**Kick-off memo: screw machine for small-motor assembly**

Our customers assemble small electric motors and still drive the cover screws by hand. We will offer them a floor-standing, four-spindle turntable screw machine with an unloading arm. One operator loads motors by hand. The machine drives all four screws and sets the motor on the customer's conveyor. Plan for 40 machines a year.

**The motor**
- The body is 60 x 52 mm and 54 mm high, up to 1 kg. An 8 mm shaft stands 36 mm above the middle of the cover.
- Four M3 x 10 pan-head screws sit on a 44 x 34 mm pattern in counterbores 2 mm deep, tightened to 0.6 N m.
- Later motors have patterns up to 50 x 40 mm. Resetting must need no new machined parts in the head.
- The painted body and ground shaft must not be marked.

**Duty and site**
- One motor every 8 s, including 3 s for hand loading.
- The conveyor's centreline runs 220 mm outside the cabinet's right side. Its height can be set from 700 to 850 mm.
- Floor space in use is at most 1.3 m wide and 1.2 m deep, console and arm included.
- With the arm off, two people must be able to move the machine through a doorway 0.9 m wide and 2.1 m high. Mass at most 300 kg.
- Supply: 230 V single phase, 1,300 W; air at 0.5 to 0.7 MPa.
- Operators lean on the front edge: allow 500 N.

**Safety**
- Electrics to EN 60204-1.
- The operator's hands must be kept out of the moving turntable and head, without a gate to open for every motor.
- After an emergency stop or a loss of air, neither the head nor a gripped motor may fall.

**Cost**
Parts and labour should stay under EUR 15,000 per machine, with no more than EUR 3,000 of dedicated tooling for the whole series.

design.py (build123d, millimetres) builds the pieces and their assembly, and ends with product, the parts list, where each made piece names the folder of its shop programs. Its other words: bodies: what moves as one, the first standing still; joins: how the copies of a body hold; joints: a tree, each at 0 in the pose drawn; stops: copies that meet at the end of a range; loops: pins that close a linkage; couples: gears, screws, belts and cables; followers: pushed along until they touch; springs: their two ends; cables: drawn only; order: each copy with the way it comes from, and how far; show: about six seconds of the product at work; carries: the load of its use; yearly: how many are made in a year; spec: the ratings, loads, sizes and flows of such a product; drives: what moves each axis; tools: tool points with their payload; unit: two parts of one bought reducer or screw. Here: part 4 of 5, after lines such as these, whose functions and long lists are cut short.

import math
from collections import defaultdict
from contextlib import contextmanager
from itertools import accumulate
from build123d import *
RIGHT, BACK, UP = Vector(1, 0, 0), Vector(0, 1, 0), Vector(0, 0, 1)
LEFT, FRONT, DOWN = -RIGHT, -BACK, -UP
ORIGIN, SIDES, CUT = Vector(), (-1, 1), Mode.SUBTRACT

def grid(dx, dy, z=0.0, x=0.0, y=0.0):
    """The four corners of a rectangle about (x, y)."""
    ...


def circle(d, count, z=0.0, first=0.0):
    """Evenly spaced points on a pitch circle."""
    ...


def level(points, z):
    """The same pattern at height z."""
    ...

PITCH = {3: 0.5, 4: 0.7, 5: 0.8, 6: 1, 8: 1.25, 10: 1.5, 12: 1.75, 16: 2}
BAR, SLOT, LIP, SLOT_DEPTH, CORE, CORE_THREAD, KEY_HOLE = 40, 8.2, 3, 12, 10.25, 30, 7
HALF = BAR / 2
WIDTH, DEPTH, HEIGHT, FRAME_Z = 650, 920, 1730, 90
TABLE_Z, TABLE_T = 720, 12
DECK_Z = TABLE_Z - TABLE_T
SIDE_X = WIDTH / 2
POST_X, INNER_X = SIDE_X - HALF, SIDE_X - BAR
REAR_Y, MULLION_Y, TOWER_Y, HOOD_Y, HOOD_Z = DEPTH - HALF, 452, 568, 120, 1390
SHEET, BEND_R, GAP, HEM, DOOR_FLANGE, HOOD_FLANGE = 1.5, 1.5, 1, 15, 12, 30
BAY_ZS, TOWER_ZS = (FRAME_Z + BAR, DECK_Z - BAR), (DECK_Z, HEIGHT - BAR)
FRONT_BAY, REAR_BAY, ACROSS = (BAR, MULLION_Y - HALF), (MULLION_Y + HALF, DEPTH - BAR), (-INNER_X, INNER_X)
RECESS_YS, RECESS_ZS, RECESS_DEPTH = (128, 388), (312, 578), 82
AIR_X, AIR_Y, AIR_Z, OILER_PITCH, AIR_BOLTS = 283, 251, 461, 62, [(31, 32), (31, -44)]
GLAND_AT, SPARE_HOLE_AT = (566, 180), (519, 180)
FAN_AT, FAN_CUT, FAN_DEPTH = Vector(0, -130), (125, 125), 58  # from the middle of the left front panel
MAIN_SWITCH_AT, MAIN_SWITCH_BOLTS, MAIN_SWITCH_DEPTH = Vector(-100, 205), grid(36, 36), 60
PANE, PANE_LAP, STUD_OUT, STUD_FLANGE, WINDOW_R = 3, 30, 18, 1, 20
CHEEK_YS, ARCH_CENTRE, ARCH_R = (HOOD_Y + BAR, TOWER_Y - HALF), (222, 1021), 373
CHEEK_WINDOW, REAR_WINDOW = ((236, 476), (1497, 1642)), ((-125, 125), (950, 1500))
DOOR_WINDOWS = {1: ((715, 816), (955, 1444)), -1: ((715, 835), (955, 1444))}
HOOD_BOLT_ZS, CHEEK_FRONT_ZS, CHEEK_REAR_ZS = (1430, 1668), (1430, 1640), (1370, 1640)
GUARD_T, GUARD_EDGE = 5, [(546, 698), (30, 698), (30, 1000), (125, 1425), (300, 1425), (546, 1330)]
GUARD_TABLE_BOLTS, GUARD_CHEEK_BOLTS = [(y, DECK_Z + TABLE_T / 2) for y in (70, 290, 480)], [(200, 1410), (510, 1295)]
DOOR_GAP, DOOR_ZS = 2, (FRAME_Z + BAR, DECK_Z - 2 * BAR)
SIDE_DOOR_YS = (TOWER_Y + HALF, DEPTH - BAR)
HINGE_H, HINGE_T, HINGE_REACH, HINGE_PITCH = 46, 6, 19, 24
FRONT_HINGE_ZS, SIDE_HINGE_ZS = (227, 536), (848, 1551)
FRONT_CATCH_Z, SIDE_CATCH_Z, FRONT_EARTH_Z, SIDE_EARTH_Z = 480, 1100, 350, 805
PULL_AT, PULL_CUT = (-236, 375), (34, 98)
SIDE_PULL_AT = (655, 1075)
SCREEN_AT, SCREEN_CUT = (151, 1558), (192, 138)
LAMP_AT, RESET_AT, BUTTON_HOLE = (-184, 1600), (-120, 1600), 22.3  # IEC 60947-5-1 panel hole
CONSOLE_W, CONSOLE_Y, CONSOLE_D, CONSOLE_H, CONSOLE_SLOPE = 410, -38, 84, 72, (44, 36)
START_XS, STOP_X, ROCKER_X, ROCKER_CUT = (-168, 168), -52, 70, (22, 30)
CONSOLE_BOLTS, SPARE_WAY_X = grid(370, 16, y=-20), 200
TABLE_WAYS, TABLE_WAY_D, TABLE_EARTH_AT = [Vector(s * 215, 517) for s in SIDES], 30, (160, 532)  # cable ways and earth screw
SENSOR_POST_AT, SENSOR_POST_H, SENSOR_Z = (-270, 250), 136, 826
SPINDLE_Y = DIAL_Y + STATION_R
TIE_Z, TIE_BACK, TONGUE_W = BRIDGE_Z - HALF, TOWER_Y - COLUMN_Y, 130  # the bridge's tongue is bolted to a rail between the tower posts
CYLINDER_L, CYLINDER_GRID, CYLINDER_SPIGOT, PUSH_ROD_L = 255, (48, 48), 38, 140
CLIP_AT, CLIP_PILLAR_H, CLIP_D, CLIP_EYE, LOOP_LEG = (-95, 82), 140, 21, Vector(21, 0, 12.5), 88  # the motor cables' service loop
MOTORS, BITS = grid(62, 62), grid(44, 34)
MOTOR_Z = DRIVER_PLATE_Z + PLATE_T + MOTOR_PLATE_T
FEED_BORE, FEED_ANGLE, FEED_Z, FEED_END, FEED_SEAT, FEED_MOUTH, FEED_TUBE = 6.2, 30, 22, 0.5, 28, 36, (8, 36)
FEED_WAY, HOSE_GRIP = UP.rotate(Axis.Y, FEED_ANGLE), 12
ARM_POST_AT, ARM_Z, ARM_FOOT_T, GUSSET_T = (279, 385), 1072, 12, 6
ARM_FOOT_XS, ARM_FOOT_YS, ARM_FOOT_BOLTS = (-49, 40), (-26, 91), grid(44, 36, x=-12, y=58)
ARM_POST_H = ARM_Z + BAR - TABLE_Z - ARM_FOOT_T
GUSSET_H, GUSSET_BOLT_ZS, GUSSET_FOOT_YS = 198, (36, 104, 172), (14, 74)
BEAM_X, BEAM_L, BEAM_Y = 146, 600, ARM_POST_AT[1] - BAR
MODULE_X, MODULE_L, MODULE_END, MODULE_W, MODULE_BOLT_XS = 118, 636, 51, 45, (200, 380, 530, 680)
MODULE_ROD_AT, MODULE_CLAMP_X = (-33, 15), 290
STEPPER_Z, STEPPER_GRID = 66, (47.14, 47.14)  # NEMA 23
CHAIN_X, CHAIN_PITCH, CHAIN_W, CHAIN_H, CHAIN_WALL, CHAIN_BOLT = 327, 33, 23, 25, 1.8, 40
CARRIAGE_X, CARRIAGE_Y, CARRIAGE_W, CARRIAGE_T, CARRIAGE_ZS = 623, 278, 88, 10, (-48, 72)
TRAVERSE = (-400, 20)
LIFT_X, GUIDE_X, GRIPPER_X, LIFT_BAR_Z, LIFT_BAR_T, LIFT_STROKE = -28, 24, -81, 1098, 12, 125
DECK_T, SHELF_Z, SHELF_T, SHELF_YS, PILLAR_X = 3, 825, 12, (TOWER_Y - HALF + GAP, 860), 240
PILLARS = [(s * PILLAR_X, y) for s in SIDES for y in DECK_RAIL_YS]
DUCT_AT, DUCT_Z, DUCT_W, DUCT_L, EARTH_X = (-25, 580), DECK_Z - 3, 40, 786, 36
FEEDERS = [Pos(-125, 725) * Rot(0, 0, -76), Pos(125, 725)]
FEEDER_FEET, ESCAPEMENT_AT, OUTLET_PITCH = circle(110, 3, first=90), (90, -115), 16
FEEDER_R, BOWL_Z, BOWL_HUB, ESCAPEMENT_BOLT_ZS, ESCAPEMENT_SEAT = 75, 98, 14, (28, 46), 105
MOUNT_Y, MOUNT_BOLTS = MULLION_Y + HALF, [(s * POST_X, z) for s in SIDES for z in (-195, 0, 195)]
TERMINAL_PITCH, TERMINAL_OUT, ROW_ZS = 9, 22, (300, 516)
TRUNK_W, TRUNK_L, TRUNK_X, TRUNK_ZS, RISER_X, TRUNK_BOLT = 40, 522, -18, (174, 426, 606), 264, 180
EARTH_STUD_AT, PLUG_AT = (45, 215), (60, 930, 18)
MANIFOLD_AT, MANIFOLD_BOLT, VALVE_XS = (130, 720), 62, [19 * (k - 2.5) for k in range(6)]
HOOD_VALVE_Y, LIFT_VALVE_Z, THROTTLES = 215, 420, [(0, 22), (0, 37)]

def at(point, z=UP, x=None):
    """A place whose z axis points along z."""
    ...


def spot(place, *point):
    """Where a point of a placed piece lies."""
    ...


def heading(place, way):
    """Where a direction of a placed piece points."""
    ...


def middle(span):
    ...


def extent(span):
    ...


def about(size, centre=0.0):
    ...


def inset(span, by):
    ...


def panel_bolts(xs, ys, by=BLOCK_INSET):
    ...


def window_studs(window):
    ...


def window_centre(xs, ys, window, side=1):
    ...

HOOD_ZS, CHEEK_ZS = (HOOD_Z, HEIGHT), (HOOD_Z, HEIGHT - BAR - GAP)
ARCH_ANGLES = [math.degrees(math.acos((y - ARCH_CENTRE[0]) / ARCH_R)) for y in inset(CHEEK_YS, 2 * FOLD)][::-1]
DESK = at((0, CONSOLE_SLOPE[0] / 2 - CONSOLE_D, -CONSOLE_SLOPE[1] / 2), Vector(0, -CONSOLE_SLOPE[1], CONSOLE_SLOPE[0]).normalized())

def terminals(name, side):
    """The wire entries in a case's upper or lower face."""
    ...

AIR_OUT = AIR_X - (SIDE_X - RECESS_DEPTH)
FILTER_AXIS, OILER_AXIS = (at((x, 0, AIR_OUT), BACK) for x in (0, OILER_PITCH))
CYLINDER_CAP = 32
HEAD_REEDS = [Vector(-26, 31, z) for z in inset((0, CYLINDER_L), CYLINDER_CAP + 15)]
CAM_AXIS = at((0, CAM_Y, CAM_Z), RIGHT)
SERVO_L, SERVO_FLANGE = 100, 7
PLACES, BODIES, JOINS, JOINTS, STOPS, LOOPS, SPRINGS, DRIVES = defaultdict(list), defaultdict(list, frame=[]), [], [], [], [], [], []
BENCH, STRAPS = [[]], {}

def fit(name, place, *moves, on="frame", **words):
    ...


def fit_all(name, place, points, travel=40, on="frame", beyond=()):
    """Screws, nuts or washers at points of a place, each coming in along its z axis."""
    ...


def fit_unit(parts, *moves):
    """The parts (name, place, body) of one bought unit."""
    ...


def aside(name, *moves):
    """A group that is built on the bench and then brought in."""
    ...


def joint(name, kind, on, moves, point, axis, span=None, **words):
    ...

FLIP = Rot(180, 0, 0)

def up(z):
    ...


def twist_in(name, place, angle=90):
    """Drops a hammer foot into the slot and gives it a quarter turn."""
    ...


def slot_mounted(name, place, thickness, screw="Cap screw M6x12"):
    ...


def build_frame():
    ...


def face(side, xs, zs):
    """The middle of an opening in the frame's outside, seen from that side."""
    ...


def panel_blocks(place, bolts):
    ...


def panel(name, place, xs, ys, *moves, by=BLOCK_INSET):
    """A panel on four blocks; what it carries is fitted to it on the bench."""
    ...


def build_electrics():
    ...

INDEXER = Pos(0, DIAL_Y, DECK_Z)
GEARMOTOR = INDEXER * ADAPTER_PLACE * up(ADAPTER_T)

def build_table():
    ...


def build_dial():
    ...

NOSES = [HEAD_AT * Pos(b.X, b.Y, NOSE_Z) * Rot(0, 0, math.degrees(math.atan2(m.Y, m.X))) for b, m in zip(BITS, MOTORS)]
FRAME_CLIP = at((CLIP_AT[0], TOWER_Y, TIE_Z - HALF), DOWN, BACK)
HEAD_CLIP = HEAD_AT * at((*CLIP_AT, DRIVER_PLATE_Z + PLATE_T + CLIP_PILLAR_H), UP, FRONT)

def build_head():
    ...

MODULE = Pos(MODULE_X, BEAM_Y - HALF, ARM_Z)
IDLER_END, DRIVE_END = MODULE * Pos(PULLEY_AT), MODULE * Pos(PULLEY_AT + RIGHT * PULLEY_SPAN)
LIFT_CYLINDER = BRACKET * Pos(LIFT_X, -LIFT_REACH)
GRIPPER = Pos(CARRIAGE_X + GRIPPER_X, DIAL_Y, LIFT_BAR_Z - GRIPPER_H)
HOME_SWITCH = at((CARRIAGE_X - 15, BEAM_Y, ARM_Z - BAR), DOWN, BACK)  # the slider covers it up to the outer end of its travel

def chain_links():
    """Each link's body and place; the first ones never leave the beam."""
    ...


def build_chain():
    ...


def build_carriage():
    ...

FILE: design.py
def build_arm():
    foot = Pos(*ARM_POST_AT, TABLE_Z)
    (x, y), beam = ARM_POST_AT, at((BEAM_X, BEAM_Y, ARM_Z), RIGHT, UP)
    with aside("arm post", UP * 30, RIGHT * 200):
        fit("Arm foot", foot)
        fit("Arm post", foot * up(ARM_FOOT_T), UP * 40)
        fit_all("Connecting screw", foot * up(ARM_FOOT_T - LIP) * FLIP, [(s * HALF, 0) for s in SIDES], 60)
    fit_all("Cap screw M8x20", foot * up(ARM_FOOT_T), ARM_FOOT_BOLTS)
    gusset = foot * at(RIGHT * BAR, RIGHT)
    for z in GUSSET_BOLT_ZS:
        fit("Slot nut", gusset * Pos(0, z), UP * (ARM_POST_H + BAR - z))
    fit("Gusset", gusset, RIGHT * 40)
    fit_all("Washer M8", gusset, [(0, z, GUSSET_T) for z in GUSSET_BOLT_ZS])
    fit_all("Cap screw M8x18", gusset, [(0, z, GUSSET_T + 1.6) for z in GUSSET_BOLT_ZS])
    fit_all("Countersunk screw M5x16", gusset, [(v, ARM_FOOT_T / 2, GUSSET_T) for v in GUSSET_FOOT_YS])
    brackets = [at((x + s * HALF, y - HALF, ARM_Z - BAR), FRONT) for s in SIDES]
    for place in brackets:
        fit("Slot nut", place * Pos(0, -HALF), UP * 130)
        fit("Corner bracket", place, FRONT * 40)
        fit_all("Cap screw M8x16", place, [(0, -HALF, 5)])
    with aside("beam", UP * 10, FRONT * 20, RIGHT * 400):
        member = fit("Arm beam", beam)
        for place in [*(at((x + s * HALF, BEAM_Y, ARM_Z - BAR), DOWN, BACK) for s in (1, -1)), *(at((x, BEAM_Y + HALF, ARM_Z + s * HALF), BACK, UP) for s in SIDES)]:
            fit("Slot nut", place, LEFT * 200)
        JOINS.append([fit("End cap", beam * up(BEAM_L), RIGHT * 30), member, "press"])
        pulley = fit_unit([
            ("Drive pulley", DRIVE_END, "pulley"), ("Idler pulley", IDLER_END, "idler"), ("Belt", IDLER_END), ("Module rail", MODULE),
            ("Pulley housing", DRIVE_END), ("Pulley housing", IDLER_END * Rot(0, 0, 180)), ("Motor bracket", DRIVE_END),
            ("Slider", MODULE * Pos(CARRIAGE_X - MODULE_X, 0), "carriage"),
            *(("Module rod", MODULE * at((MODULE_END, MODULE_ROD_AT[0], s * MODULE_ROD_AT[1]), RIGHT)) for s in SIDES),
            *(("Module clamp", MODULE * Pos(MODULE_CLAMP_X - MODULE_X, 0) * Rot(0, turn, 0)) for turn in (0, 180)),
            *(("Pulley bearing", end * up(z)) for end in (DRIVE_END, IDLER_END) for z in (-15, 10))], FRONT * 80)[0]
        fit_all("Cap screw M5x45", at((0, BEAM_Y + HALF, ARM_Z), BACK), [(u, 0) for u in MODULE_BOLT_XS], 60)
        coupling = fit("Jaw coupling", DRIVE_END * up(28), UP * 60, on="pulley")
        rotor = fit_unit([("Stepper motor", DRIVE_END * up(STEPPER_Z)), ("Stepper rotor", DRIVE_END * up(STEPPER_Z), "pulley")], UP * 60)[1]
        JOINS.extend([[coupling, pulley, "clamp"], [coupling, rotor, "clamp"]])
        fit_all("Cap screw M4x10", DRIVE_END, grid(*STEPPER_GRID, STEPPER_Z + 5), 100)
        slot_mounted("Home switch", HOME_SWITCH, 4)
    for name, z in (("Large washer M8", 0), ("Washer M8", 2), ("Cap screw M8x55", 3.6)):
        fit_all(name, at((x, y + HALF, ARM_Z), BACK), [(0, s * HALF, z) for s in SIDES], 70)
    for place in brackets:
        fit_all("Cap screw M8x16", place * at((0, -5, HALF), FRONT), [ORIGIN], 60)
    build_carriage()
    build_chain()
    joint("traverse", "slide", "frame", "carriage", (CARRIAGE_X, BEAM_Y - HALF + MODULE_ROD_AT[0], ARM_Z), RIGHT, TRAVERSE)
    joint("pulley", "hinge", "frame", "pulley", DRIVE_END.position, UP)
    joint("idler", "hinge", "frame", "idler", IDLER_END.position, UP)
    joint("lift", "slide", "carriage", "lift", LIFT_CYLINDER.position, UP, (-LIFT_STROKE, 0))


ESCAPEMENTS = [up(SHELF_Z + SHELF_T) * f * Rot(0, 0, math.degrees(math.atan2(*ESCAPEMENT_AT[::-1]))) for f in FEEDERS]


def build_feeders():
    shelf, edge = Pos(0, middle(SHELF_YS)), at((0, SHELF_YS[0], SHELF_Z + SHELF_T / 2), FRONT)
    for x, y in PILLARS:
        twist_in("Hammer nut", at((x, y, DECK_Z), UP, BACK))
    fit("Deck", shelf * up(DECK_Z), UP * 20, BACK * 450)
    fit_all("Shelf pillar", up(DECK_Z + DECK_T), PILLARS)
    with aside("feeders", UP * 20, BACK * 450):
        fit("Feeder shelf", shelf * up(SHELF_Z))
        for feeder, escapement in zip(FEEDERS, ESCAPEMENTS):
            place = up(SHELF_Z + SHELF_T) * feeder
            with aside(f"feeder {len(PLACES['Feeder drive']) + 1}", UP * 60):
                fit_unit([("Feeder drive", place), ("Feeder bowl", place), ("Escapement", escapement)])
                fit_all("Cap screw M8x25", place, [UP * (BOWL_Z + BOWL_HUB)])
                for z in ESCAPEMENT_BOLT_ZS:
                    fit_all("Cap screw M6x40", escapement * at((ESCAPEMENT_SEAT, 0, z), RIGHT), [ORIGIN], 50)
            fit_all("Cap screw M6x20", place * up(-SHELF_T) * Rot(0, 180, 0), FEEDER_FEET)
        fit("Wiring duct", Pos(*DUCT_AT, DUCT_Z), UP * 400)
        fit_all("Cap screw M5x16", edge, [(DUCT_AT[0], 0)])
    fit_all("Cap screw M8x25", up(SHELF_Z + SHELF_T), PILLARS)
    fit("Earth lug", edge * Pos(EARTH_X, 0) * Rot(0, 0, -90), FRONT * 40)
    fit_all("Cap screw M5x10", edge, [(EARTH_X, 0, 1)])


def glaze(sheet, pane, place, xs, ys, window, side=1, on="frame"):
    centre = place * Pos(window_centre(xs, ys, window, side)) * up(-SHEET)
    JOINS.extend([sheet, stud, "weld"] for stud in fit_all("Window stud", centre * FLIP, window_studs(window), on=on))
    fit(pane, centre * up(-STUD_FLANGE), heading(place, DOWN) * 50, on=on)
    for name, z in (("Washer M5", PANE), ("Lock nut M5", PANE + 1)):  # only nipped, so that the acrylic can expand
        fit_all(name, centre * FLIP * up(STUD_FLANGE + z), window_studs(window), on=on)


def post_earth(place, edge, on="frame"):
    """The frame's end of an earth strap, at a point on the side edge of a cover's opening."""
    side = math.copysign(1, edge.X)
    lug = place * at(edge + DOWN * HALF, LEFT * side, FRONT)
    twist_in("Hammer nut", lug * Rot(0, 0, 90))
    fit_all("Earth lug M6", lug, [ORIGIN])
    fit_all("Cap screw M6x10", lug, [UP])
    STRAPS[on] = lug, place * at(edge + (-side * 30, 0, -SHEET - STUD_FLANGE), DOWN, FRONT)


def cover_earth(sheet, on="frame"):
    """The strap's other end, on a stud welded behind the cover."""
    lug = STRAPS[on][1]
    JOINS.append([sheet, *fit_all("Earth stud", lug, [DOWN * STUD_FLANGE], on=on), "weld"])
    for part, z in (("Earth lug", 0), ("Lock nut M5", 1)):
        fit_all(part, lug, [UP * z], on=on)

@contextmanager
def hung_door(name, place, xs, zs, hinge_zs, catch_z, earth_z, side=1):
    """A door on two hinges with a magnet catch and an earth strap; side says at which edge it is hinged."""
    body, out = name.lower(), heading(place, UP)
    hinges = [place * at((side * (extent(xs) / 2 + HALF - HINGE_REACH), z - middle(zs)), UP, RIGHT * side) for z in hinge_zs]
    pair = lambda x, z: [(x, s * HINGE_PITCH / 2, z) for s in SIDES]
    catch = slot_mounted("Door catch", place * at((-side * extent(xs) / 2, catch_z - middle(zs), -HALF), RIGHT * side, UP), 4)
    for hinge in hinges:
        for point in pair(HINGE_REACH, 0):
            twist_in("Hammer nut", hinge * Pos(*point))
    post_earth(place, Vector(side * extent(xs) / 2, earth_z - middle(zs)), body)
    with aside(body, out * 60):
        leaf = fit(name, place, on=body)
        cover_earth(leaf, body)
        yield leaf
        for hinge in hinges:
            leaves = fit_unit([("Frame leaf", hinge), ("Door leaf", hinge, body)], out * 30)
            fit_all("Countersunk screw M6x16", hinge, pair(-HINGE_REACH, HINGE_T), on=body)
            fit_all("Nut M6", hinge * FLIP, pair(-HINGE_REACH, SHEET), on=body)
    for hinge in hinges:
        fit_all("Countersunk screw M6x16", hinge, pair(HINGE_REACH, HINGE_T))
    joint(body, "hinge", "frame", body, spot(hinges[0], UP * HINGE_T), heading(hinges[0], BACK), (0, 180), holds_by="hand")
    STOPS.extend([{"joint": body, "at": 0, "between": [leaf, catch]}, {"joint": body, "at": 180, "between": leaves}])


def button(body, cap, place):
    fit_unit([(body, place), (cap, place * up(10))], heading(place, UP) * 60)
    fit_all("Lock ring", place * FLIP, [UP * SHEET], 40)


CONSOLE = Pos(0, CONSOLE_Y, DECK_Z)
HOOD_FACE = at((0, HOOD_Y, middle(HOOD_ZS)), FRONT)
HOOD_VALVE = Pos(-POST_X, HOOD_VALVE_Y, HEIGHT)
LIFT_VALVE = at((POST_X, DEPTH - BAR, LIFT_VALVE_Z), FRONT)
LEFT_PANEL = face(LEFT, FRONT_BAY, BAY_ZS)
FAN, MAIN_SWITCH = LEFT_PANEL * Pos(FAN_AT), LEFT_PANEL * Pos(MAIN_SWITCH_AT)
AIR_UNIT = at((SIDE_X - RECESS_DEPTH, AIR_Y, AIR_Z), RIGHT)


def build_console():
    JOINS.append([fit("Cable bush", at((0, 0, DECK_Z - BAR), FRONT), FRONT * 60), "Front rail-1", "snap"])
    with aside("console", DOWN * 60, FRONT * 100):
        desk = fit("Console", CONSOLE)
        for s in SIDES:  # TIG, dressed flush
            JOINS.append([fit("Console end", CONSOLE * at(RIGHT * s * (CONSOLE_W + SHEET) / 2, RIGHT), RIGHT * s * 30), desk, "weld"])
        JOINS.append([fit("Grommet", CONSOLE * at(DOWN * BAR, BACK), BACK * 20), desk, "snap"])
        for x in START_XS:
            button("Start button", "Start mushroom", CONSOLE * DESK * Pos(x, 0))
        button("Stop button", "Stop mushroom", CONSOLE * DESK * Pos(STOP_X, 0))
        place = CONSOLE * DESK * Pos(ROCKER_X, 0)
        JOINS.append([fit_unit([("Rocker switch", place), ("Rocker", place)], heading(place, UP) * 40)[0], desk, "snap"])
    fit_all("Console pillar", CONSOLE * Rot(0, 180, 0) * up(SHEET), CONSOLE_BOLTS, 100)
    fit("Console cover", CONSOLE * up(-CONSOLE_H), DOWN * 30)
    fit_all("Button screw M5x10", CONSOLE * Rot(0, 180, 0) * up(CONSOLE_H + SHEET), CONSOLE_BOLTS)


@contextmanager
def flanged_cover(name, place, seats):
    """A cover screwed through its flanges from inside; seats are (x, y) on its side edges."""
    seats = [place * at((x, y, -HALF), LEFT * math.copysign(1, x), UP) for x, y in seats]
    for seat in seats:
        twist_in("Hammer nut", seat)
    with aside(name.lower(), heading(place, UP) * 80):
        yield fit(name, place)
    for seat in seats:
        fit_all("Cap screw M6x10", seat, [UP * SHEET], 14, beyond=[heading(place, DOWN) * 100, DOWN * 400])


def holding_valve(place):
    slot_mounted("Holding valve", place, 4)
    fit_all("Throttle knob", place * at(FRONT * 44, FRONT), THROTTLES)


def build_covers():
    holding_valve(HOOD_VALVE)
    holding_valve(LIFT_VALVE)
    with panel("Air panel", face(RIGHT, FRONT_BAY, BAY_ZS), FRONT_BAY, BAY_ZS) as sheet:  # the recess is TIG-stitched behind it
        JOINS.append([fit("Air recess", at((SIDE_X - SHEET - RECESS_DEPTH, middle(RECESS_YS), middle(RECESS_ZS)), LEFT, FRONT), LEFT * 40), sheet, "weld"])
        JOINS.append([fit("Grommet", at((AIR_X + 4, RECESS_YS[1], AIR_Z), FRONT), FRONT * 20), "Air recess-1", "snap"])
        filter_axis, oiler_axis, front = AIR_UNIT * FILTER_AXIS, AIR_UNIT * OILER_AXIS, AIR_UNIT * up(AIR_OUT + 21)
        fit_unit([("Air unit", AIR_UNIT), ("Regulator knob", filter_axis * up(19)), ("Air cap", filter_axis * up(-119) * FLIP), ("Air cap", oiler_axis * up(34)),
                  ("Air cover", front), ("Air cover", front * Pos(OILER_PITCH, 0)), *((name, front * Pos(0, -4, 3)) for name in ("Pressure gauge", "Gauge bezel")),
                  ("Slide valve", AIR_UNIT * at((-21, 0, AIR_OUT), LEFT))], RIGHT * 120)
        fit_all("Cap screw M5x10", AIR_UNIT * up(2), AIR_BOLTS, 100)
        fit_all("Nut M5", AIR_UNIT * FLIP * up(SHEET), [(u, -v) for u, v in AIR_BOLTS])
    with panel("Mains panel", face(RIGHT, REAR_BAY, BAY_ZS), REAR_BAY, BAY_ZS):
        gland = at((SIDE_X, *GLAND_AT), RIGHT)
        fit("Gland", gland, RIGHT * 40)
        fit_all("Thin nut M16", gland * FLIP, [UP * SHEET])
    post_earth(LEFT_PANEL, RIGHT * extent(FRONT_BAY) / 2)
    with panel("Left front panel", LEFT_PANEL, FRONT_BAY, BAY_ZS) as sheet:
        cover_earth(sheet)
        JOINS.append([fit("Filter fan", FAN, LEFT * 80), sheet, "snap"])
        fit("Main switch", MAIN_SWITCH, RIGHT * 40)
        fit("Switch handle", MAIN_SWITCH, LEFT * 40)
        fit_all("Button screw M4x10", MAIN_SWITCH * up(3), MAIN_SWITCH_BOLTS)
    for name, side, xs in (("Left rear panel", LEFT, REAR_BAY), ("Vent panel", BACK, ACROSS)):
        place = face(side, xs, BAY_ZS)
        panel_blocks(place, panel_bolts(xs, BAY_ZS))
        fit(name, place, side * 60)
        fit_all("Button screw M5x10", place, panel_bolts(xs, BAY_ZS))
    place = face(BACK, ACROSS, TOWER_ZS)
    with panel("Back panel", place, ACROSS, TOWER_ZS) as sheet:
        glaze(sheet, "Back pane", place, ACROSS, TOWER_ZS, REAR_WINDOW)
    for s, hand in zip(SIDES, ("Left", "Right")):
        place, edge = face(RIGHT * s, CHEEK_YS, CHEEK_ZS), s * extent(CHEEK_YS) / 2
        seats = [(x, z - middle(CHEEK_ZS)) for x, zs in ((-edge, CHEEK_FRONT_ZS), (edge, CHEEK_REAR_ZS)) for z in zs]
        with flanged_cover(f"{hand} cheek", place, seats) as sheet:  # the strip is TIG-stitched along the arch
            arch = at((s * (SIDE_X - (HOOD_FLANGE + SHEET) / 2), *ARCH_CENTRE), RIGHT) * Rot(0, 0, middle(ARCH_ANGLES))
            JOINS.append([fit("Arch strip", arch, LEFT * s * 50), sheet, "weld"])
            glaze(sheet, "Cheek pane", place, CHEEK_YS, CHEEK_ZS, CHEEK_WINDOW, s)
        place = face(RIGHT * s, SIDE_DOOR_YS, TOWER_ZS)
        with hung_door(f"{hand} door", place, SIDE_DOOR_YS, TOWER_ZS, SIDE_HINGE_ZS, SIDE_CATCH_Z, SIDE_EARTH_Z, s) as sheet:
            glaze(sheet, f"{hand} door pane", place, SIDE_DOOR_YS, TOWER_ZS, DOOR_WINDOWS[s], s, f"{hand.lower()} door")
            JOINS.append([fit("Door pull", at((s * SIDE_X, *SIDE_PULL_AT), RIGHT * s), RIGHT * s * 40, on=f"{hand.lower()} door"), sheet, "snap"])
    with flanged_cover("Hood face", HOOD_FACE, [(x, z - middle(HOOD_ZS)) for x in ACROSS for z in HOOD_BOLT_ZS]):
        screen = at((SCREEN_AT[0], HOOD_Y, SCREEN_AT[1]), FRONT)
        fit_unit([("Touchscreen", screen), ("Screen glass", screen)], FRONT * 60)
        for turn in (0, 180):
            fit("Screen clamp", screen * Rot(0, 0, turn), BACK * 60)
        fit_all("Cap screw M4x8", screen * FLIP, [(s * 85, 0, 39) for s in SIDES])
        button("Buzzer lamp", "Buzzer lens", at((LAMP_AT[0], HOOD_Y, LAMP_AT[1]), FRONT))
        button("Reset button", "Reset cap", at((RESET_AT[0], HOOD_Y, RESET_AT[1]), FRONT))
    place = face(FRONT, ACROSS, DOOR_ZS)
    with hung_door("Front door", place, ACROSS, DOOR_ZS, FRONT_HINGE_ZS, FRONT_CATCH_Z, FRONT_EARTH_Z) as sheet:
        JOINS.append([fit("Door pull", at((PULL_AT[0], 0, PULL_AT[1]), FRONT), FRONT * 40, on="front door"), sheet, "snap"])
    guard = at((-SIDE_X, 0, 0), LEFT, FRONT)
    fit("Side guard", guard, LEFT * 60)
    for name, z in (("Washer M5", GUARD_T), ("Cap screw M5x16", GUARD_T + 1)):
        fit_all(name, guard * up(z), [(-u, v) for u, v in GUARD_TABLE_BOLTS + GUARD_CHEEK_BOLTS])
    fit_all("Lock nut M5", guard * up(-SHEET) * FLIP, [(-u, -v) for u, v in GUARD_CHEEK_BOLTS], beyond=[DOWN * 300])


def strip(member, side, span, beside=0.0, depth=HALF):
    """Snaps a cover strip into a profile's slot that faces `side`; span is measured along the profile."""
    name, number = member.rsplit("-", 1)
    place = PLACES[name][int(number) - 1]
    along = heading(place, UP)
    seat = at(spot(place, beside, 0, span[0]) + side * depth, along, side.cross(along))
    JOINS.append([fit(f"Slot strip {extent(span):.0f}", seat, side * 8), member, "snap"])


def beside_hinges(top, hinge_zs):
    ends = [FRAME_Z, *(z for centre in hinge_zs for z in about(HINGE_H, centre)), top]
    return [(a - FRAME_Z, b - FRAME_Z) for a, b in zip(ends[::2], ends[1::2])]


def build_strips():
    for n, side in ((1, LEFT), (2, RIGHT)):
        for name, length in (("Low side rail", DEPTH - 2 * BAR), ("High side rail", DEPTH - 2 * BAR), ("Top side rail", DEPTH - BAR - CHEEK_YS[0]),
                             ("Mullion", extent(BAY_ZS)), ("Tower post", extent(TOWER_ZS)), ("Front post", DECK_Z - FRAME_Z)):
            strip(f"{name}-{n}", side, (0, length))
        strip(f"Tower post-{n}", FRONT, (TABLE_T, TABLE_T + 484))
        for span in beside_hinges(HEIGHT, SIDE_HINGE_ZS):
            strip(f"Rear post-{n}", side, span)
        for span in beside_hinges(DECK_Z, FRONT_HINGE_ZS if side == RIGHT else ()):
            strip(f"Front post-{n}", FRONT, span)
        strip(f"Rear post-{n}", BACK, (0, HEIGHT - FRAME_Z))
    for n, side in ((5, FRONT), (6, BACK), (7, BACK), (8, BACK)):
        strip(f"Cross rail-{n}", side, (0, extent(ACROSS)))
    for s in SIDES:
        strip("Front rail-1", FRONT, (0, extent(ACROSS)), s * HALF)
        strip("Arm post-1", FRONT, (0, ARM_POST_H - 3 * BAR), s * HALF)
        strip("Sensor post-1", RIGHT, (26, SENSOR_POST_H), s * HALF)
    strip("Sensor post-1", FRONT, (0, 80), depth=BAR)
    strip("Arm post-1", RIGHT, (GUSSET_H - ARM_FOOT_T, ARM_POST_H), depth=BAR)
    strip("Arm beam-1", UP, (0, 114), depth=BAR)


build_frame()
build_electrics()
build_table()
build_dial()
build_feeders()
build_head()
build_arm()
build_covers()
build_strips()
build_console()
fit("Mains plug", at(PLUG_AT, BACK), BACK * 100)
joint("dial", "hinge", "frame", "dial", INDEXER.position, DOWN)
joint("cam", "hinge", "frame", "cam", (INDEXER * CAM_AXIS).position, RIGHT)


# ---------------------------------------------------------------- cables and hoses

CABLES = []
SHEATH, SIGNAL, EARTH, AIR_TUBE, WRAP, TIE = "black rubber", "grey plastic", "#9ab52a plastic", "#7fb0ee plastic", "#b4cdf2 plastic", "#d5d8e4 plastic"
BROWN, BLUE = "#7a4a24 plastic", "#2a62c0 plastic"
CROSSING_Z, ROOF_Z, TUBES_Z, TIE_JOG = 660, 1665, 620, 26


def laid(d, *corners):
    """Straight runs between corners, bent at over three diameters."""
    corners = [Vector(c) for c in corners]
    ways = [(b - a).normalized() for a, b in zip(corners, corners[1:])]
    points = [["frame", corners[0], ways[0]]]
    for corner, a, b in zip(corners[1:], ways, ways[1:]):
        reach = max(1, 3.7 * d * math.tan(math.radians(a.get_angle(b)) / 2))
        points += [["frame", corner - a * reach, a], ["frame", corner + b * reach, b]]
    return points + [["frame", corners[-1], ways[-1]]]


def hung(first, points, last, on="frame"):
    """A free curve through points, with its direction at each end."""
    points = [Vector(p) for p in points]
    chords = [(b - a).normalized() for a, b in zip(points, points[1:])]
    ways = [Vector(first), *(a + b for a, b in zip(chords, chords[1:])), Vector(last)]
    return [[on, point, way.normalized()] for point, way in zip(points, ways)]


def strand(path, offset):
    """One lead of a bundle, beside the bundle's middle."""
    points = []
    for on, point, way in path:
        offset = (offset - way * offset.dot(way)).normalized() * offset.length
        points.append([on, point + offset, way])
    return points


def cable(d, finish, *paths):
    CABLES.append({"d": d, "finish": finish, "through": [point for path in paths for point in path]})


def cable_tie(corners, z, on="frame"):
    corners = level(corners, z)
    start = (corners[0] + corners[-1]) / 2
    cable(2, TIE, [[on, *point[1:]] for point in laid(2, start, *corners, start)])


def terminal(name, side, k, copy=0):
    return spot(PLACES[name][copy], terminals(name, side.Z)[k]) - side * 2


def valve_port(valve, port):
    return spot(PLACES["Valve manifold"][0], VALVE_XS[valve], 30 * port - 20, 50)


def holding_ports(place, row):
    """Outlet and inlet of one line through a holding valve."""
    return [spot(place, 5.5 * s, -12, row) for s in SIDES]


def lane(d):
    """Where the next cable lies in the trunks: its depth, and how far off their middle. Thick ones keep to the middle."""
    return MOUNT_Y - 10 - 6 * (len(CABLES) % 5), 1.7 * (6 - d) * (len(CABLES) // 5 % 5 - 2)


def trunked(d, a, b):
    """Corners from a to b through the trunks, and the riser if they lie at different ones."""
    y, off = lane(d)
    za, zb = (min(TRUNK_ZS, key=lambda z: abs(z - p.Z)) + off for p in (a, b))
    if za == zb and (a.Z - za) * (b.Z - za) < 0 and abs(a.X - b.X) < 48:
        near = math.copysign(12, a.Z - za)
        return [a, (a.X, y, za - off + near), (b.X, y, za - off - near), b]
    return [a, (a.X, y, za), *[(RISER_X + off, y, za), (RISER_X + off, y, zb)] * (za != zb), (b.X, y, zb), b]


def loom(d, finish, a, b):
    cable(d, finish, laid(d, *trunked(d, a, b)))


def overhead(d, start, x):
    """Corners from a terminal to the room over the mounting plate, near x, or from a valve straight up."""
    y, off = lane(d)
    if start.Y > MOUNT_Y:
        return [start, Vector(start.X, start.Y, TUBES_Z + y - MOUNT_Y)]
    slot = round(min(x, RISER_X - 66) / TERMINAL_PITCH) * TERMINAL_PITCH
    if start.Z > ROW_ZS[1] and abs(slot - start.X) < 9 * d:
        return [start, Vector(start.X, start.Y, CROSSING_Z + off)]
    return trunked(d, start, Vector(slot, y, CROSSING_Z + off))


def rising(d, start, way, z, *corners):
    """Over the mounting plate, up a way through the table or deck to height z, and on."""
    run = overhead(d, start, way.X)
    return laid(d, *run, (way.X, way.Y, run[-1].Z), (way.X, way.Y, z), *corners)


def forward(d, start, x, y, *corners):
    """Forward under the table, beside the indexer, and on."""
    run = overhead(d, start, x)
    return laid(d, *run, (x, y, run[-1].Z), *corners)


def wire_mains():
    """No entry takes more than two wires."""
    cores, gland, floor = terminal("Terminal block", DOWN, 1) + DOWN * 34, Vector(SIDE_X, *GLAND_AT), BAY_ZS[0] + 5
    outside = [PLUG_AT, (110, 820, 6), (250, 715, 45), (335, 690, 70), (376, 648, 108), (385, 592, 160), gland + RIGHT * 26]
    inside = [gland + LEFT * 60, (cores.X, gland.Y, floor), (cores.X, cores.Y - 45, floor), cores + (0, -45, -48), cores + DOWN * 16, cores]
    cable(8, SHEATH, hung(FRONT, outside, LEFT), laid(8, gland, *inside))
    for k, finish in enumerate((BROWN, BLUE, EARTH)):
        cable(3, finish, hung(UP, [cores + RIGHT * 2.5 * (k - 1), terminal("Terminal block", DOWN, k)], UP))
    for k, finish in enumerate((BROWN, BLUE)):
        for s, start in zip(SIDES, (terminal("Terminal block", UP, k), terminal("Breaker", DOWN, 2 * k))):
            end = spot(MAIN_SWITCH, 12 * s + 8 * k - 4, 12 * s, -MAIN_SWITCH_DEPTH)
            cable(3, finish, forward(3, start, -234, end.Y, (-234, end.Y, end.Z), end))
        loom(3, finish, terminal("Breaker", UP, 2 * k), terminal("Mains filter", UP, 2 * k))
        loom(3, finish, terminal("Mains filter", DOWN, 2 * k), terminal("Contactor", DOWN, k))
        loom(3, finish, terminal("Mains filter", DOWN, 2 * k), terminal("Power supply", DOWN, k))
        loom(3, finish, terminal("Contactor", UP, k), terminal("Contactor", UP, k, 1))
        feed, feeders, *drives = (terminal("Distribution block", side, 3 * k + n) for side in (UP, DOWN) for n in range(3))
        loom(3, finish, terminal("Contactor", DOWN, k, 1), feed)
        loom(3, finish, feeders, terminal("Feeder controller", UP, k))
        loom(3, finish, terminal("Feeder controller", UP, k), terminal("Feeder controller", UP, k, 1))
        for n, start in enumerate(drives):
            loom(3, finish, start, terminal("Servo drive", UP, k, n))
    loom(3, BROWN, terminal("Contactor", DOWN, 0, 1), terminal("Two-hand relay", DOWN, 4))
    loom(3, BROWN, terminal("Two-hand relay", DOWN, 5), terminal("Motor relay", DOWN, 0))
    loom(3, BLUE, terminal("Contactor", DOWN, 1, 1), terminal("Motor relay", DOWN, 1))


def wire_low_voltage():
    """The fuses are, from the left: PLC, sensors, safety relays, rocker, stepper."""
    loom(5, SIGNAL, terminal("Power supply", UP, 3), terminal("Fuse block", UP, 3))
    loom(5, SIGNAL, terminal("Power supply", UP, 4), terminal("Fuse block", UP, 4))
    loom(5, SIGNAL, terminal("Fuse block", DOWN, 4), terminal("Contactor", DOWN, 2))
    loom(5, SIGNAL, terminal("Contactor", UP, 2), terminal("Contactor", UP, 2, 1))
    loom(5, SIGNAL, terminal("Contactor", DOWN, 2, 1), terminal("Stepper drive", UP, 2))
    for k, end in enumerate((("PLC", UP, 17), ("PLC", UP, 12), ("Safety relay", DOWN, 4))):
        loom(4, SIGNAL, terminal("Fuse block", DOWN, k), terminal(*end))
    loom(4, SIGNAL, terminal("Safety relay", DOWN, 3), terminal("Two-hand relay", DOWN, 2))
    fan = spot(FAN, 0, 0, -FAN_DEPTH)
    cable(4, SHEATH, forward(4, terminal("PLC", UP, 9), -216, fan.Y, (-216, fan.Y, fan.Z), fan))


def crimp(lug):
    return spot(lug, 13, 0, 2.5)


def wire_earth():
    """The coat is taken off under each lug."""
    plate, table, shelf = map(crimp, PLACES["Earth lug"][:3])
    cable(3, EARTH, hung(DOWN, [terminal("Terminal block", DOWN, 7), plate], DOWN))
    cable(3, EARTH, rising(3, terminal("Terminal block", UP, 7), table + FRONT * 25, table.Z, table))
    cable(3, EARTH, rising(3, terminal("Terminal block", UP, 8), TABLE_WAYS[1] + LEFT * 12, TABLE_Z + 16, (shelf.X, shelf.Y, TABLE_Z + 16), shelf))
    start, post = terminal("Terminal block", DOWN, 3), crimp(STRAPS["front door"][0])
    cable(3, EARTH, laid(3, start, start + DOWN * 55, start + (0, -60, -55), *level([(start.X, 250), (start.X, 60), (post.X - 20, 60)], BAY_ZS[0] + 2), post + DOWN * 150, post))
    for k, end in ((4, ("Power supply", DOWN, 2)), (5, ("Feeder controller", DOWN, 3)), (6, ("Feeder controller", DOWN, 3, 1)), (8, ("Mains filter", DOWN, 4))):
        loom(3, EARTH, terminal("Terminal block", DOWN, k), terminal(*end))
    for n in range(len(MOTORS)):
        loom(3, EARTH, terminal("Terminal block", UP, 2 + n), terminal("Servo drive", UP, 2, n))
    box = spot(GEARMOTOR, -138, 58, 68)
    cable(3, EARTH, forward(3, terminal("Terminal block", UP, 6), -189, box.Y, (-189, box.Y, box.Z), box))
    for body, lugs in STRAPS.items():
        a, b = map(crimp, lugs)
        loop = laid(3, a, a + DOWN * 60, b + DOWN * 60, b)
        cable(3, EARTH, loop[:3], [[body, *point[1:]] for point in loop[3:]])


def wire_controls():
    for n in range(2):
        loom(4, SIGNAL, terminal("Safety relay", DOWN, n), terminal("Contactor", DOWN, 4, n))
        loom(4, SIGNAL, terminal("PLC", DOWN, 13 + n), terminal("Feeder controller", UP, 4, n))
    for n, k in enumerate((4, 10, 16, 7)):
        loom(5, SIGNAL, terminal("PLC", DOWN, k), terminal("Servo drive", UP, 3, n))
    loom(4, SIGNAL, terminal("PLC", DOWN, 9), terminal("Stepper drive", UP, 0))
    loom(4, SIGNAL, terminal("PLC", UP, 16), terminal("Motor relay", UP, 1))
    loom(4, SIGNAL, terminal("PLC", UP, 14), terminal("Safety relay", UP, 3))
    loom(4, SIGNAL, terminal("PLC", DOWN, 17), terminal("Two-hand relay", DOWN, 0))
    for d, start, valve in ((4, terminal("Two-hand relay", DOWN, 1), 0), (6, terminal("PLC", DOWN, 15), 2), (4, terminal("Safety relay", DOWN, 2), 5)):
        coil = spot(PLACES["Valve manifold"][0], VALVE_XS[valve], 46, 56)
        cable(d, SHEATH, rising(d, start, Vector(coil.X + 25, GLAND_AT[0]), coil.Z + 60, coil + UP * 60, coil))
    box, dwell = spot(GEARMOTOR, -122, 58, 68), spot(PLACES["Proximity switch"][0], DOWN * 32)
    cable(6, SHEATH, forward(6, terminal("Motor relay", UP, 0), -198, box.Y, (-198, box.Y, box.Z), box))
    cable(4, SHEATH, forward(4, terminal("PLC", UP, 15), 135, dwell.Y, (135, dwell.Y, dwell.Z - 25), dwell + DOWN * 25, dwell))
    console = [(4.5, SIGNAL, terminal("Fuse block", DOWN, 3), (ROCKER_X, -8, -22)), (4.5, SIGNAL, terminal("Fuse block", UP, 1), (ROCKER_X, 8, -22)),
               (4, SIGNAL, terminal("Safety relay", UP, 0), (STOP_X, 0, -38))]
    for n, x in enumerate(START_XS):  # common, make and break of each button go to a channel of its own
        console += [(1.6, finish, terminal("Two-hand relay", UP, 3 * n + k), (x + 5 * (k - 1), 0, -38)) for k, finish in enumerate((BROWN, BLUE, SIGNAL))]
    for (d, finish, start, (x, y, z)), (u, v, _) in zip(console, [*circle(6.4, 3), *circle(9.4, 3, first=49), *circle(9.4, 3, first=71)]):
        way = [(u, 80, DECK_Z - BAR + v), (u, CONSOLE_Y - 20, DECK_Z - BAR + v)]
        cable(d, finish, forward(d, start, 144, 80, *way, spot(CONSOLE * DESK, x, y, -62), spot(CONSOLE * DESK, x, y, z)))
    sensor = spot(PLACES["Photo sensor"][0], -8, -15.5, 5)
    lying = [(-275, 490, TABLE_Z + 18), (-272, 400, TABLE_Z + 15), (-300, 310, TABLE_Z + 8), (-300, 200, TABLE_Z + 55), sensor + DOWN * 22]
    cable(4, SHEATH, rising(4, terminal("PLC", UP, 1), TABLE_WAYS[0] + LEFT * 8, TABLE_Z + 18, *lying, sensor))
    outlet, inlet = spot(AIR_UNIT, OILER_PITCH + 47, 0, AIR_OUT), spot(PLACES["Valve manifold"][0], MANIFOLD_BOLT + 8, -15, 12)
    beside = inlet + RIGHT * 60
    cable(8, "clear plastic", laid(8, outlet, outlet + (6, 60), outlet + (6, 60, -200), (beside.X, outlet.Y + 40, beside.Z), beside, inlet))


def service_loop(d, finish, start, way, offset, end):
    """Up the duct to the head. The loop between the two clips is 430 long and free; they are 158 to 200 apart over the stroke."""
    fixed, moving = (spot(clip, CLIP_EYE + (offset.X, 0, s * offset.Y)) for clip, s in zip((FRAME_CLIP, HEAD_CLIP), SIDES))
    carried = laid(d, moving + LEFT * LOOP_LEG, moving + RIGHT * 24, (end.X, end.Y, moving.Z), end)
    cable(d, finish, rising(d, start, way, fixed.Z, fixed + RIGHT * 18, fixed + LEFT * LOOP_LEG), [["head", *point[1:]] for point in carried])


def past_tie(d, start, way, z, *corners):
    """Up the duct and behind the tie rail to height z, and on."""
    behind = way + BACK * TIE_JOG
    return rising(d, start, way, DUCT_Z + DUCT_L + 8, behind + UP * (TIE_Z - 50), behind + UP * z, *corners)


def wire_head():
    ways = [Vector(DUCT_AT) + (7.5 * (i - 1.5), 7.5 * (k - 1.1)) for i in range(4) for k in range(4)]
    bundle = circle(CLIP_D - 6, 2 * len(MOTORS))
    for n, motor in enumerate(PLACES["Servo motor"]):
        for d, s, finish in ((6, -1, SHEATH), (5, 1, SIGNAL)):
            service_loop(d, finish, terminal("Servo drive", DOWN, 2 + s, n), ways.pop(0), bundle.pop(), spot(motor, s * 10, 0, SERVO_L + 8))
    service_loop(3, EARTH, terminal("Servo drive", DOWN, 2, 3), ways.pop(0), ORIGIN, crimp(PLACES["Earth lug"][3]))
    panel_leads = [(5, SIGNAL, terminal("PLC", UP, 2), spot(PLACES["Touchscreen"][0], DOWN * 36))]
    for name, unit, first in (("Buzzer lamp", "PLC", 3), ("Reset button", "Safety relay", 1)):
        panel_leads += [(1.6, finish, terminal(unit, UP, first + k), spot(PLACES[name][0], 8 * k - 4, 0, -38)) for k, finish in enumerate((BROWN, BLUE))]
    for (d, finish, start, end), way in zip(panel_leads, [ways.pop(), *grid(2, 2, 0, *tuple(ways.pop())[:2])]):
        cable(d, finish, past_tie(d, start, way, ROOF_Z, (end.X, way.Y + TIE_JOG, ROOF_Z), (end.X, end.Y + 60, ROOF_Z), end + BACK * 60, end))
    cylinder = PLACES["Head cylinder"][0]
    for k, reed in enumerate(spot(cylinder, point) for point in HEAD_REEDS):
        cable(3, SIGNAL, past_tie(3, terminal("PLC", UP, 7 + k), ways.pop(), reed.Z, reed))
    for k, (z, (_, row)) in enumerate(zip(inset((0, CYLINDER_L), CYLINDER_CAP / 2), THROTTLES)):
        port, (outlet, inlet) = spot(cylinder, -39, 6, z), holding_ports(HOOD_VALVE, row)
        cable(6, AIR_TUBE, past_tie(6, valve_port(0, k), ways.pop(), inlet.Z, inlet + (25, 90), inlet))
        cable(6, AIR_TUBE, laid(6, outlet, outlet + (25, 90), (-160, port.Y, outlet.Z), port + (-60, 50), port + BACK * 50, port))
    cable_tie([grid(126, 126, y=SPINDLE_Y)[k] for k in (0, 1, 3, 2)], MOTOR_Z + 38, "head")


# Each feeder serves the noses of the far side, so that its hoses hang free in loops wide enough for a screw to pass
# A hose's points through the shelf and over the deck, then those of its arch, which rises with the nose
FEED_HOSES = [
    ([(204, 623, 820), (137, 643, 748), (-9, 666, 719), (-105, 641, 727), (-188, 579, 766), (-220, 544, 821)],
     [(-220, 508, 952), (-187, 433, 1004), (-123, 343, 984)]),
    ([(199, 614, 820), (138, 631, 750), (12, 649, 721), (-88, 632, 721), (-197, 579, 757), (-240, 537, 836)],
     [(-208, 501, 943), (-126, 453, 975)]),
    ([(-205, 617, 830), (-151, 620, 764), (-55, 622, 726), (51, 619, 718), (155, 588, 730), (230, 553, 786), (262, 530, 877)],
     [(236, 499, 963), (184, 448, 1005), (115, 337, 980)]),
    ([(-194, 608, 811), (-120, 611, 737), (13, 610, 718), (125, 590, 729), (228, 531, 769), (289, 488, 872)],
     [(250, 468, 969), (139, 449, 988)]),
]


def wire_feeders():
    reach = Vector(ESCAPEMENT_AT).length
    for nose, bit, (loop, arch) in zip(NOSES, BITS, FEED_HOSES):
        outlet = spot(ESCAPEMENTS[bit.X < 0], reach, math.copysign(OUTLET_PITCH / 2, bit.X * bit.Y), 100)
        mouth, way = spot(nose, UP * FEED_Z + FEED_WAY * (FEED_SEAT + FEED_TUBE[1])), heading(nose, FEED_WAY)
        hose = hung(DOWN, [outlet, *loop, *arch, mouth + way * HOSE_GRIP], -way)
        still = 1 + len(loop)
        cable(8, "clear plastic", hose[:still], [["nose", *point[1:]] for point in hose[still:]], [["nose", mouth, -way]])
    for n, (way, escapement) in enumerate(zip(TABLE_WAYS, ESCAPEMENTS)):
        inward = math.copysign(1, -way.X)
        drive, blower = escapement.position + (0, -75, 25), spot(escapement, reach + 24, 0, 140)
        cable(5, SHEATH, rising(5, terminal("Feeder controller", DOWN, 1, n), way + (6 * inward, 9), drive.Z, drive + FRONT * 50, drive))
        cable(4, AIR_TUBE, rising(4, valve_port(3 + n, 0), way + (-2 * inward, 11), blower.Z, blower))


def wire_arm():
    way, links = TABLE_WAYS[1], [[body, spot(place, CHAIN_PITCH / 2, 0), heading(place, RIGHT)] for body, place in chain_links()]
    fixed = hung(UP, [way + UP * (ARM_Z - 80), (290, 505, 1072), (352, 462, 1105), (342, 422, 1132), (304, 412, 1148), (274, 382, 1150), (286, 351, 1137), links[0][1] + LEFT * 22], RIGHT)
    carried = hung(LEFT + UP / 5, [spot(PLACES["Chain end"][0], -16, 0, 1), (645, 342, 1212), (616, 318, 1208), (598, 285, 1196), (574, 262, 1184)], (-1, -0.8, -0.4), "carriage")
    loop = hung((-1, -0.6, -0.25), [(550, 244, 1173), (520, 230, 1167), (460, 215, 1162)], (-1, -0.2, -0.25), "carriage")
    loop += hung((0.4, -0.2, -1), [(440, 204, 1128), (478, 194, 1102), (510, 190, 1090)], (1, 0, -0.4), "lift")
    ports, reeds = [spot(LIFT_CYLINDER, -24, 0, z) for z in (15, 185)], [spot(LIFT_CYLINDER, -18, 0, z) for z in (46, 158)]
    held = [holding_ports(LIFT_VALVE, row) for _, row in THROTTLES]
    for k, (_, inlet) in enumerate(held):
        port = valve_port(1, k)
        cable(4, AIR_TUBE, laid(4, port, *level([port, inlet], inlet.Z + 50 + 10 * k), inlet))
    tails = [
        (4, held[0][0], hung((-0.2, -1, -0.2), [(563, 240, 1180), ports[0]], (0.3, -0.2, -1), "carriage")),
        (4, held[1][0], hung((-0.2, -0.6, 1), [(560, 236, 1196), (562, 224, 1254), ports[1]], UP, "carriage")),
        (3, terminal("PLC", UP, 10), hung((0, -0.6, 1), [(565, 240, 1196), (571, 228, 1254), reeds[1]], UP, "carriage")),
        *((4, valve_port(2, k), strand(loop, UP * 2 * s) + [["lift", spot(GRIPPER, s * 9 - 6, -33, 57 + 4 * s), loop[-1][2]]]) for k, s in enumerate(SIDES)),
    ]
    for (d, start, tail), offset in zip(tails, circle(7, len(tails))):
        cable(d, AIR_TUBE if d == 4 else SIGNAL, rising(d, start, way + offset, TABLE_Z), strand(fixed + links + carried, offset), tail)
    cable(12, "light grey plastic", fixed[:-1])
    cable(12, WRAP, carried[1:], loop[:1])
    cable(9, WRAP, loop)
    cable(2, SIGNAL, hung(UP, [reeds[0], (572, 218, 1270), (557, 217, 1285), (543, 218, 1273), (556, 220, 1262), (574, 221, 1285), reeds[1]], UP, "carriage"))
    behind, motor = BEAM_Y + HALF + 8, PLACES["Stepper motor"][0].position
    for d, s in ((6, -1), (5, 1)):
        z = ARM_Z + 20 + 4 * s
        run = rising(d, terminal("Stepper drive", DOWN, 1 + s), way + (4 * s + 3, 2 * s - 8), z, (SIDE_X + 50, behind, z), (BEAM_X + BEAM_L, behind, z))
        rear, front, top = 40 + 3 * s, -11 - 3 * s, 89 + 3 * s
        folded = laid(d, *(motor + (39, u, v) for u, v in ((rear, 30), (rear, top), (front, top), (front, 60))))
        cable(d, SHEATH, run, [["frame", Vector(772, 358, z + 16), Vector(0.3, -0.6, 0.75).normalized()]], folded)
    cable_tie([motor + p for p in ((-29.5, 29.5), (-29.5, -29.5), (43.5, -29.5), (43.5, 64), (26, 29.5))], motor.Z + 44)
    end = spot(HOME_SWITCH, 10, 0, 2)
    cable(4, SHEATH, rising(4, terminal("PLC", UP, 11), way + (10, 5), end.Z + 15, (SIDE_X + 50, behind, end.Z + 15), (end.X, behind, end.Z), end))


wire_mains()
wire_low_voltage()
wire_earth()
wire_controls()
wire_head()
wire_feeders()
wire_arm()


def female(m, starts, way, length, pitch=None):
    return [{"male": False, "d": m, "pitch": pitch or PITCH[m], "from": Vector(p), "to": Vector(p) + way * length} for p in starts]


def male(m, start, way, length, pitch=None):
    return [{**female(m, [start], way, length, pitch)[0], "male": True}]


def made(material, finish, **words):
    return {"material": material, "finish": finish, **words}


def bought(name, finish=None, material=None, grams=None, threads=None):
    words = {"bought": name, "finish": finish, "material": material, "grams": grams, "threads": threads}
    return {key: value for key, value in words.items() if value}


WHITE, BLACK, ZINC, URETHANE = "#e4e7e5 paint", "black plastic", "zinc steel", "#b4bc62 plastic"
PROFILE, ANODISED = ("aluminium 6063-T6", "anodised aluminium"), ("aluminium 6061-T6", "anodised aluminium")  # profile is bought anodised
COVER, GLAZING, STRIP = ("steel DC01", WHITE), ("acrylic", "#12a4cc translucent plastic"), ("PVC", "#2f8fe6 plastic")
BLACK_STEEL, PLATED_STEEL, STAINLESS = ("mild steel S235", "blackened steel"), ("mild steel S235", "chrome"), ("stainless steel 304", "stainless steel")
BUTTON_THREAD = male(22, ORIGIN, DOWN, 12, 1.5)

CASTOR = "swivel castor 60, 100 kg"
HINGE = "die-cast profile hinge 56 x 46"
SCREEN = "7 inch touchscreen 24 V 5 W"
START = "green mushroom push button 22 with shroud, changeover contact, 24 V"
STOP = "emergency stop button 22 with shroud, two break contacts, 24 V"
RESET = "amber push button 22, 24 V"
BUZZER = "flashing buzzer 22, 24 V 0.5 W"
ROCKER = "snap-in two-pole rocker switch 30 x 22, 250 V 16 A"
AIR_SET = "air preparation set G1/4: inlet elbow, slide valve, filter-regulator with gauge, lubricator"
HEAD_RAM = "tie-rod air cylinder 50 x 160 with flow controls and reed switches"
LIFT_RAM = "round air cylinder 25 x 125 with flow controls and reed switches"
HAND = "parallel finger air cylinder 25, rack and pinion, 14 stroke, with 30 N closing spring"
INDEX_DRIVE = "cam indexer gearbox, 70 centres, four stops, 270 degree index"
DIAL_MOTOR = "geared brake motor 230 V 120 W, right-angle hollow shaft, 18:1, with thermal protector"
SERVO = "servo motor 60 flange, 230 V 200 W, 0.64 N m, with encoder"
STEPPER = "closed-loop stepper motor NEMA 23, 24 V 4 A, 2 N m, with encoder"
CARDAN = "universal joint 12, shank 8, bore 6, with pin holes"
BELT_MODULE = "toothed-belt linear module 45, 420 stroke, 75 a turn"
CABLE_CHAIN = "cable chain 15 x 21, pitch 33, with end brackets"
FEEDER = "vibratory screw feeder 200 with two-way blow escapement, 230 V 60 W"

MADE = {
    "Front post": made(*PROFILE),
    "Rear post": made(*PROFILE),
    "Mullion": made(*PROFILE),
    "Tower post": made(*PROFILE),
    "Low side rail": made(*PROFILE),
    "High side rail": made(*PROFILE),
    "Top side rail": made(*PROFILE),
    "Cross rail": made(*PROFILE),
    "Front rail": made(*PROFILE),
    "Hood corner": made(*PROFILE),
    "Sensor post": made(*PROFILE),
    "Arm post": made(*PROFILE),
    "Arm beam": made(*PROFILE),
    "Left front panel": made(*COVER),
    "Air panel": made(*COVER),
    "Air recess": made(*COVER),
    "Left rear panel": made(*COVER),
    "Mains panel": made(*COVER),
    "Vent panel": made(*COVER),
    "Back panel": made(*COVER),
    "Floor pan": made(*COVER),
    "Front door": made(*COVER),
    "Right door": made(*COVER),
    "Left door": made(*COVER),
    "Hood face": made(*COVER),
    "Right cheek": made(*COVER),
    "Left cheek": made(*COVER),
    "Arch strip": made(*COVER),
    "Console": made(*COVER),
    "Console end": made(*COVER),
    "Console cover": made(*COVER),
    "Deck": made(*COVER),
    "Cheek pane": made(*GLAZING),
    "Back pane": made(*GLAZING),
    "Right door pane": made(*GLAZING),
    "Left door pane": made(*GLAZING),
    "Side guard": made(*GLAZING),
    "Foot plate": made(*BLACK_STEEL),
    "Adapter plate": made(*BLACK_STEEL),
    "Table": made(*PLATED_STEEL),
    "Gusset": made(*PLATED_STEEL),
    "Dial": made("aluminium 6061-T6", "polished aluminium"),
    "Guard ring": made("aluminium 5052-H32", "#2fae94 paint", inside="#c8961e paint"),
    "Nest block": made("phenolic laminate", "#c8431a plastic"),
    "Nest core": made("phenolic laminate", "#c8431a plastic"),
    "Sensor plate": made(*STAINLESS),
    "Dwell bracket": made(*STAINLESS),
    "Chain bracket": made(*STAINLESS),
    "Feed tube": made(*STAINLESS),
    "Guide tube": made("alloy steel 42CrMo4", "nickel"),
    "Column": made("steel C45", "chrome"),
    "Guide rod": made("steel C45", "chrome"),
    "Driver plate": made(*ANODISED),
    "Motor plate": made(*ANODISED),
    "Nose plate": made(*ANODISED),
    "Bridge": made(*ANODISED),
    "Nose rail": made(*ANODISED),
    "Nose arm": made(*ANODISED),
    "Arm foot": made(*ANODISED),
    "Carriage plate": made(*ANODISED),
    "Cylinder bracket": made(*ANODISED),
    "Lift bar": made(*ANODISED),
    "Finger": made(*ANODISED),
    "Hose post": made(*ANODISED),
    "Feeder shelf": made(*ANODISED),
    "Anvil": made("wear steel 450 HB", "blackened steel"),
    "Dwell flag": made("steel C45", "steel"),

    "Push rod": made("steel C45", "steel"),
    "Hanger rod": made("steel C45", "steel"),
    "Shelf pillar": made("steel C45", "steel"),
    "Slide rod": made("alloy steel 42CrMo4", "steel"),
    "Slide sleeve": made("alloy steel 42CrMo4", "steel"),
    "Bit holder": made("alloy steel 42CrMo4", "steel"),
    "Nose body": made("alloy steel 42CrMo4", "steel"),
    "Jaw": made("tool steel O1", "steel"),
    "Guide bush": made("phosphor bronze", "nickel"),
    "Head spring": made("spring steel", "blackened steel"),
    "Float spring": made("spring steel", "nickel"),
    "Jaw spring": made("spring steel", "nickel"),
    "Grip pad": made("TPU", URETHANE),
    "Mounting plate": made("mild steel S235", ZINC),
    "Slot strip 80": made(*STRIP, flexible=True),
    "Slot strip 110": made(*STRIP, flexible=True),
    "Slot strip 114": made(*STRIP, flexible=True),
    "Slot strip 149": made(*STRIP, flexible=True),
    "Slot strip 156": made(*STRIP, flexible=True),
    "Slot strip 194": made(*STRIP, flexible=True),
    "Slot strip 260": made(*STRIP, flexible=True),
    "Slot strip 263": made(*STRIP, flexible=True),
    "Slot strip 484": made(*STRIP, flexible=True),
    "Slot strip 538": made(*STRIP, flexible=True),
    "Slot strip 570": made(*STRIP, flexible=True),
    "Slot strip 618": made(*STRIP, flexible=True),
    "Slot strip 657": made(*STRIP, flexible=True),
    "Slot strip 720": made(*STRIP, flexible=True),
    "Slot strip 735": made(*STRIP, flexible=True),
    "Slot strip 840": made(*STRIP, flexible=True),
    "Slot strip 982": made(*STRIP, flexible=True),
    "Slot strip 1640": made(*STRIP, flexible=True),
}
BOUGHT = {
    "Button screw M4x10": bought("ISO7380 M4x10", "stainless steel"),
    "Button screw M5x10": bought("ISO7380 M5x10", "stainless steel"),
    "Cap screw M3x14": bought("ISO4762 M3x14", "blackened steel"),
    "Cap screw M3x16": bought("ISO4762 M3x16", "blackened steel"),
    "Cap screw M4x6": bought("ISO4762 M4x6", "blackened steel"),
    "Cap screw M4x8": bought("ISO4762 M4x8", "blackened steel"),
    "Cap screw M4x10": bought("ISO4762 M4x10", "blackened steel"),
    "Cap screw M4x12": bought("ISO4762 M4x12", "blackened steel"),
    "Cap screw M4x16": bought("ISO4762 M4x16", "blackened steel"),
    "Cap screw M5x10": bought("ISO4762 M5x10", "blackened steel"),
    "Cap screw M5x12": bought("ISO4762 M5x12", "blackened steel"),
    "Cap screw M5x16": bought("ISO4762 M5x16", "blackened steel"),
    "Cap screw M5x20": bought("ISO4762 M5x20", "blackened steel"),
    "Cap screw M5x30": bought("ISO4762 M5x30", "blackened steel"),
    "Cap screw M5x40": bought("ISO4762 M5x40", "blackened steel"),
    "Cap screw M5x45": bought("ISO4762 M5x45", "blackened steel"),
    "Cap screw M6x10": bought("ISO4762 M6x10", "blackened steel"),
    "Cap screw M6x12": bought("ISO4762 M6x12", "blackened steel"),
    "Cap screw M6x20": bought("ISO4762 M6x20", "blackened steel"),
    "Cap screw M6x25": bought("ISO4762 M6x25", "blackened steel"),
    "Cap screw M6x30": bought("ISO4762 M6x30", "blackened steel"),
    "Cap screw M6x40": bought("ISO4762 M6x40", "blackened steel"),
    "Cap screw M6x80": bought("ISO4762 M6x80", "blackened steel"),
    "Cap screw M6x90": bought("ISO4762 M6x90", "blackened steel"),
    "Cap screw M8x14": bought("ISO4762 M8x14", "blackened steel"),
    "Cap screw M8x16": bought("ISO4762 M8x16", "blackened steel"),
    "Cap screw M8x18": bought("ISO4762 M8x18", "blackened steel"),
    "Cap screw M8x20": bought("ISO4762 M8x20", "blackened steel"),
    "Cap screw M8x25": bought("ISO4762 M8x25", "blackened steel"),
    "Cap screw M8x55": bought("ISO4762 M8x55", "blackened steel"),
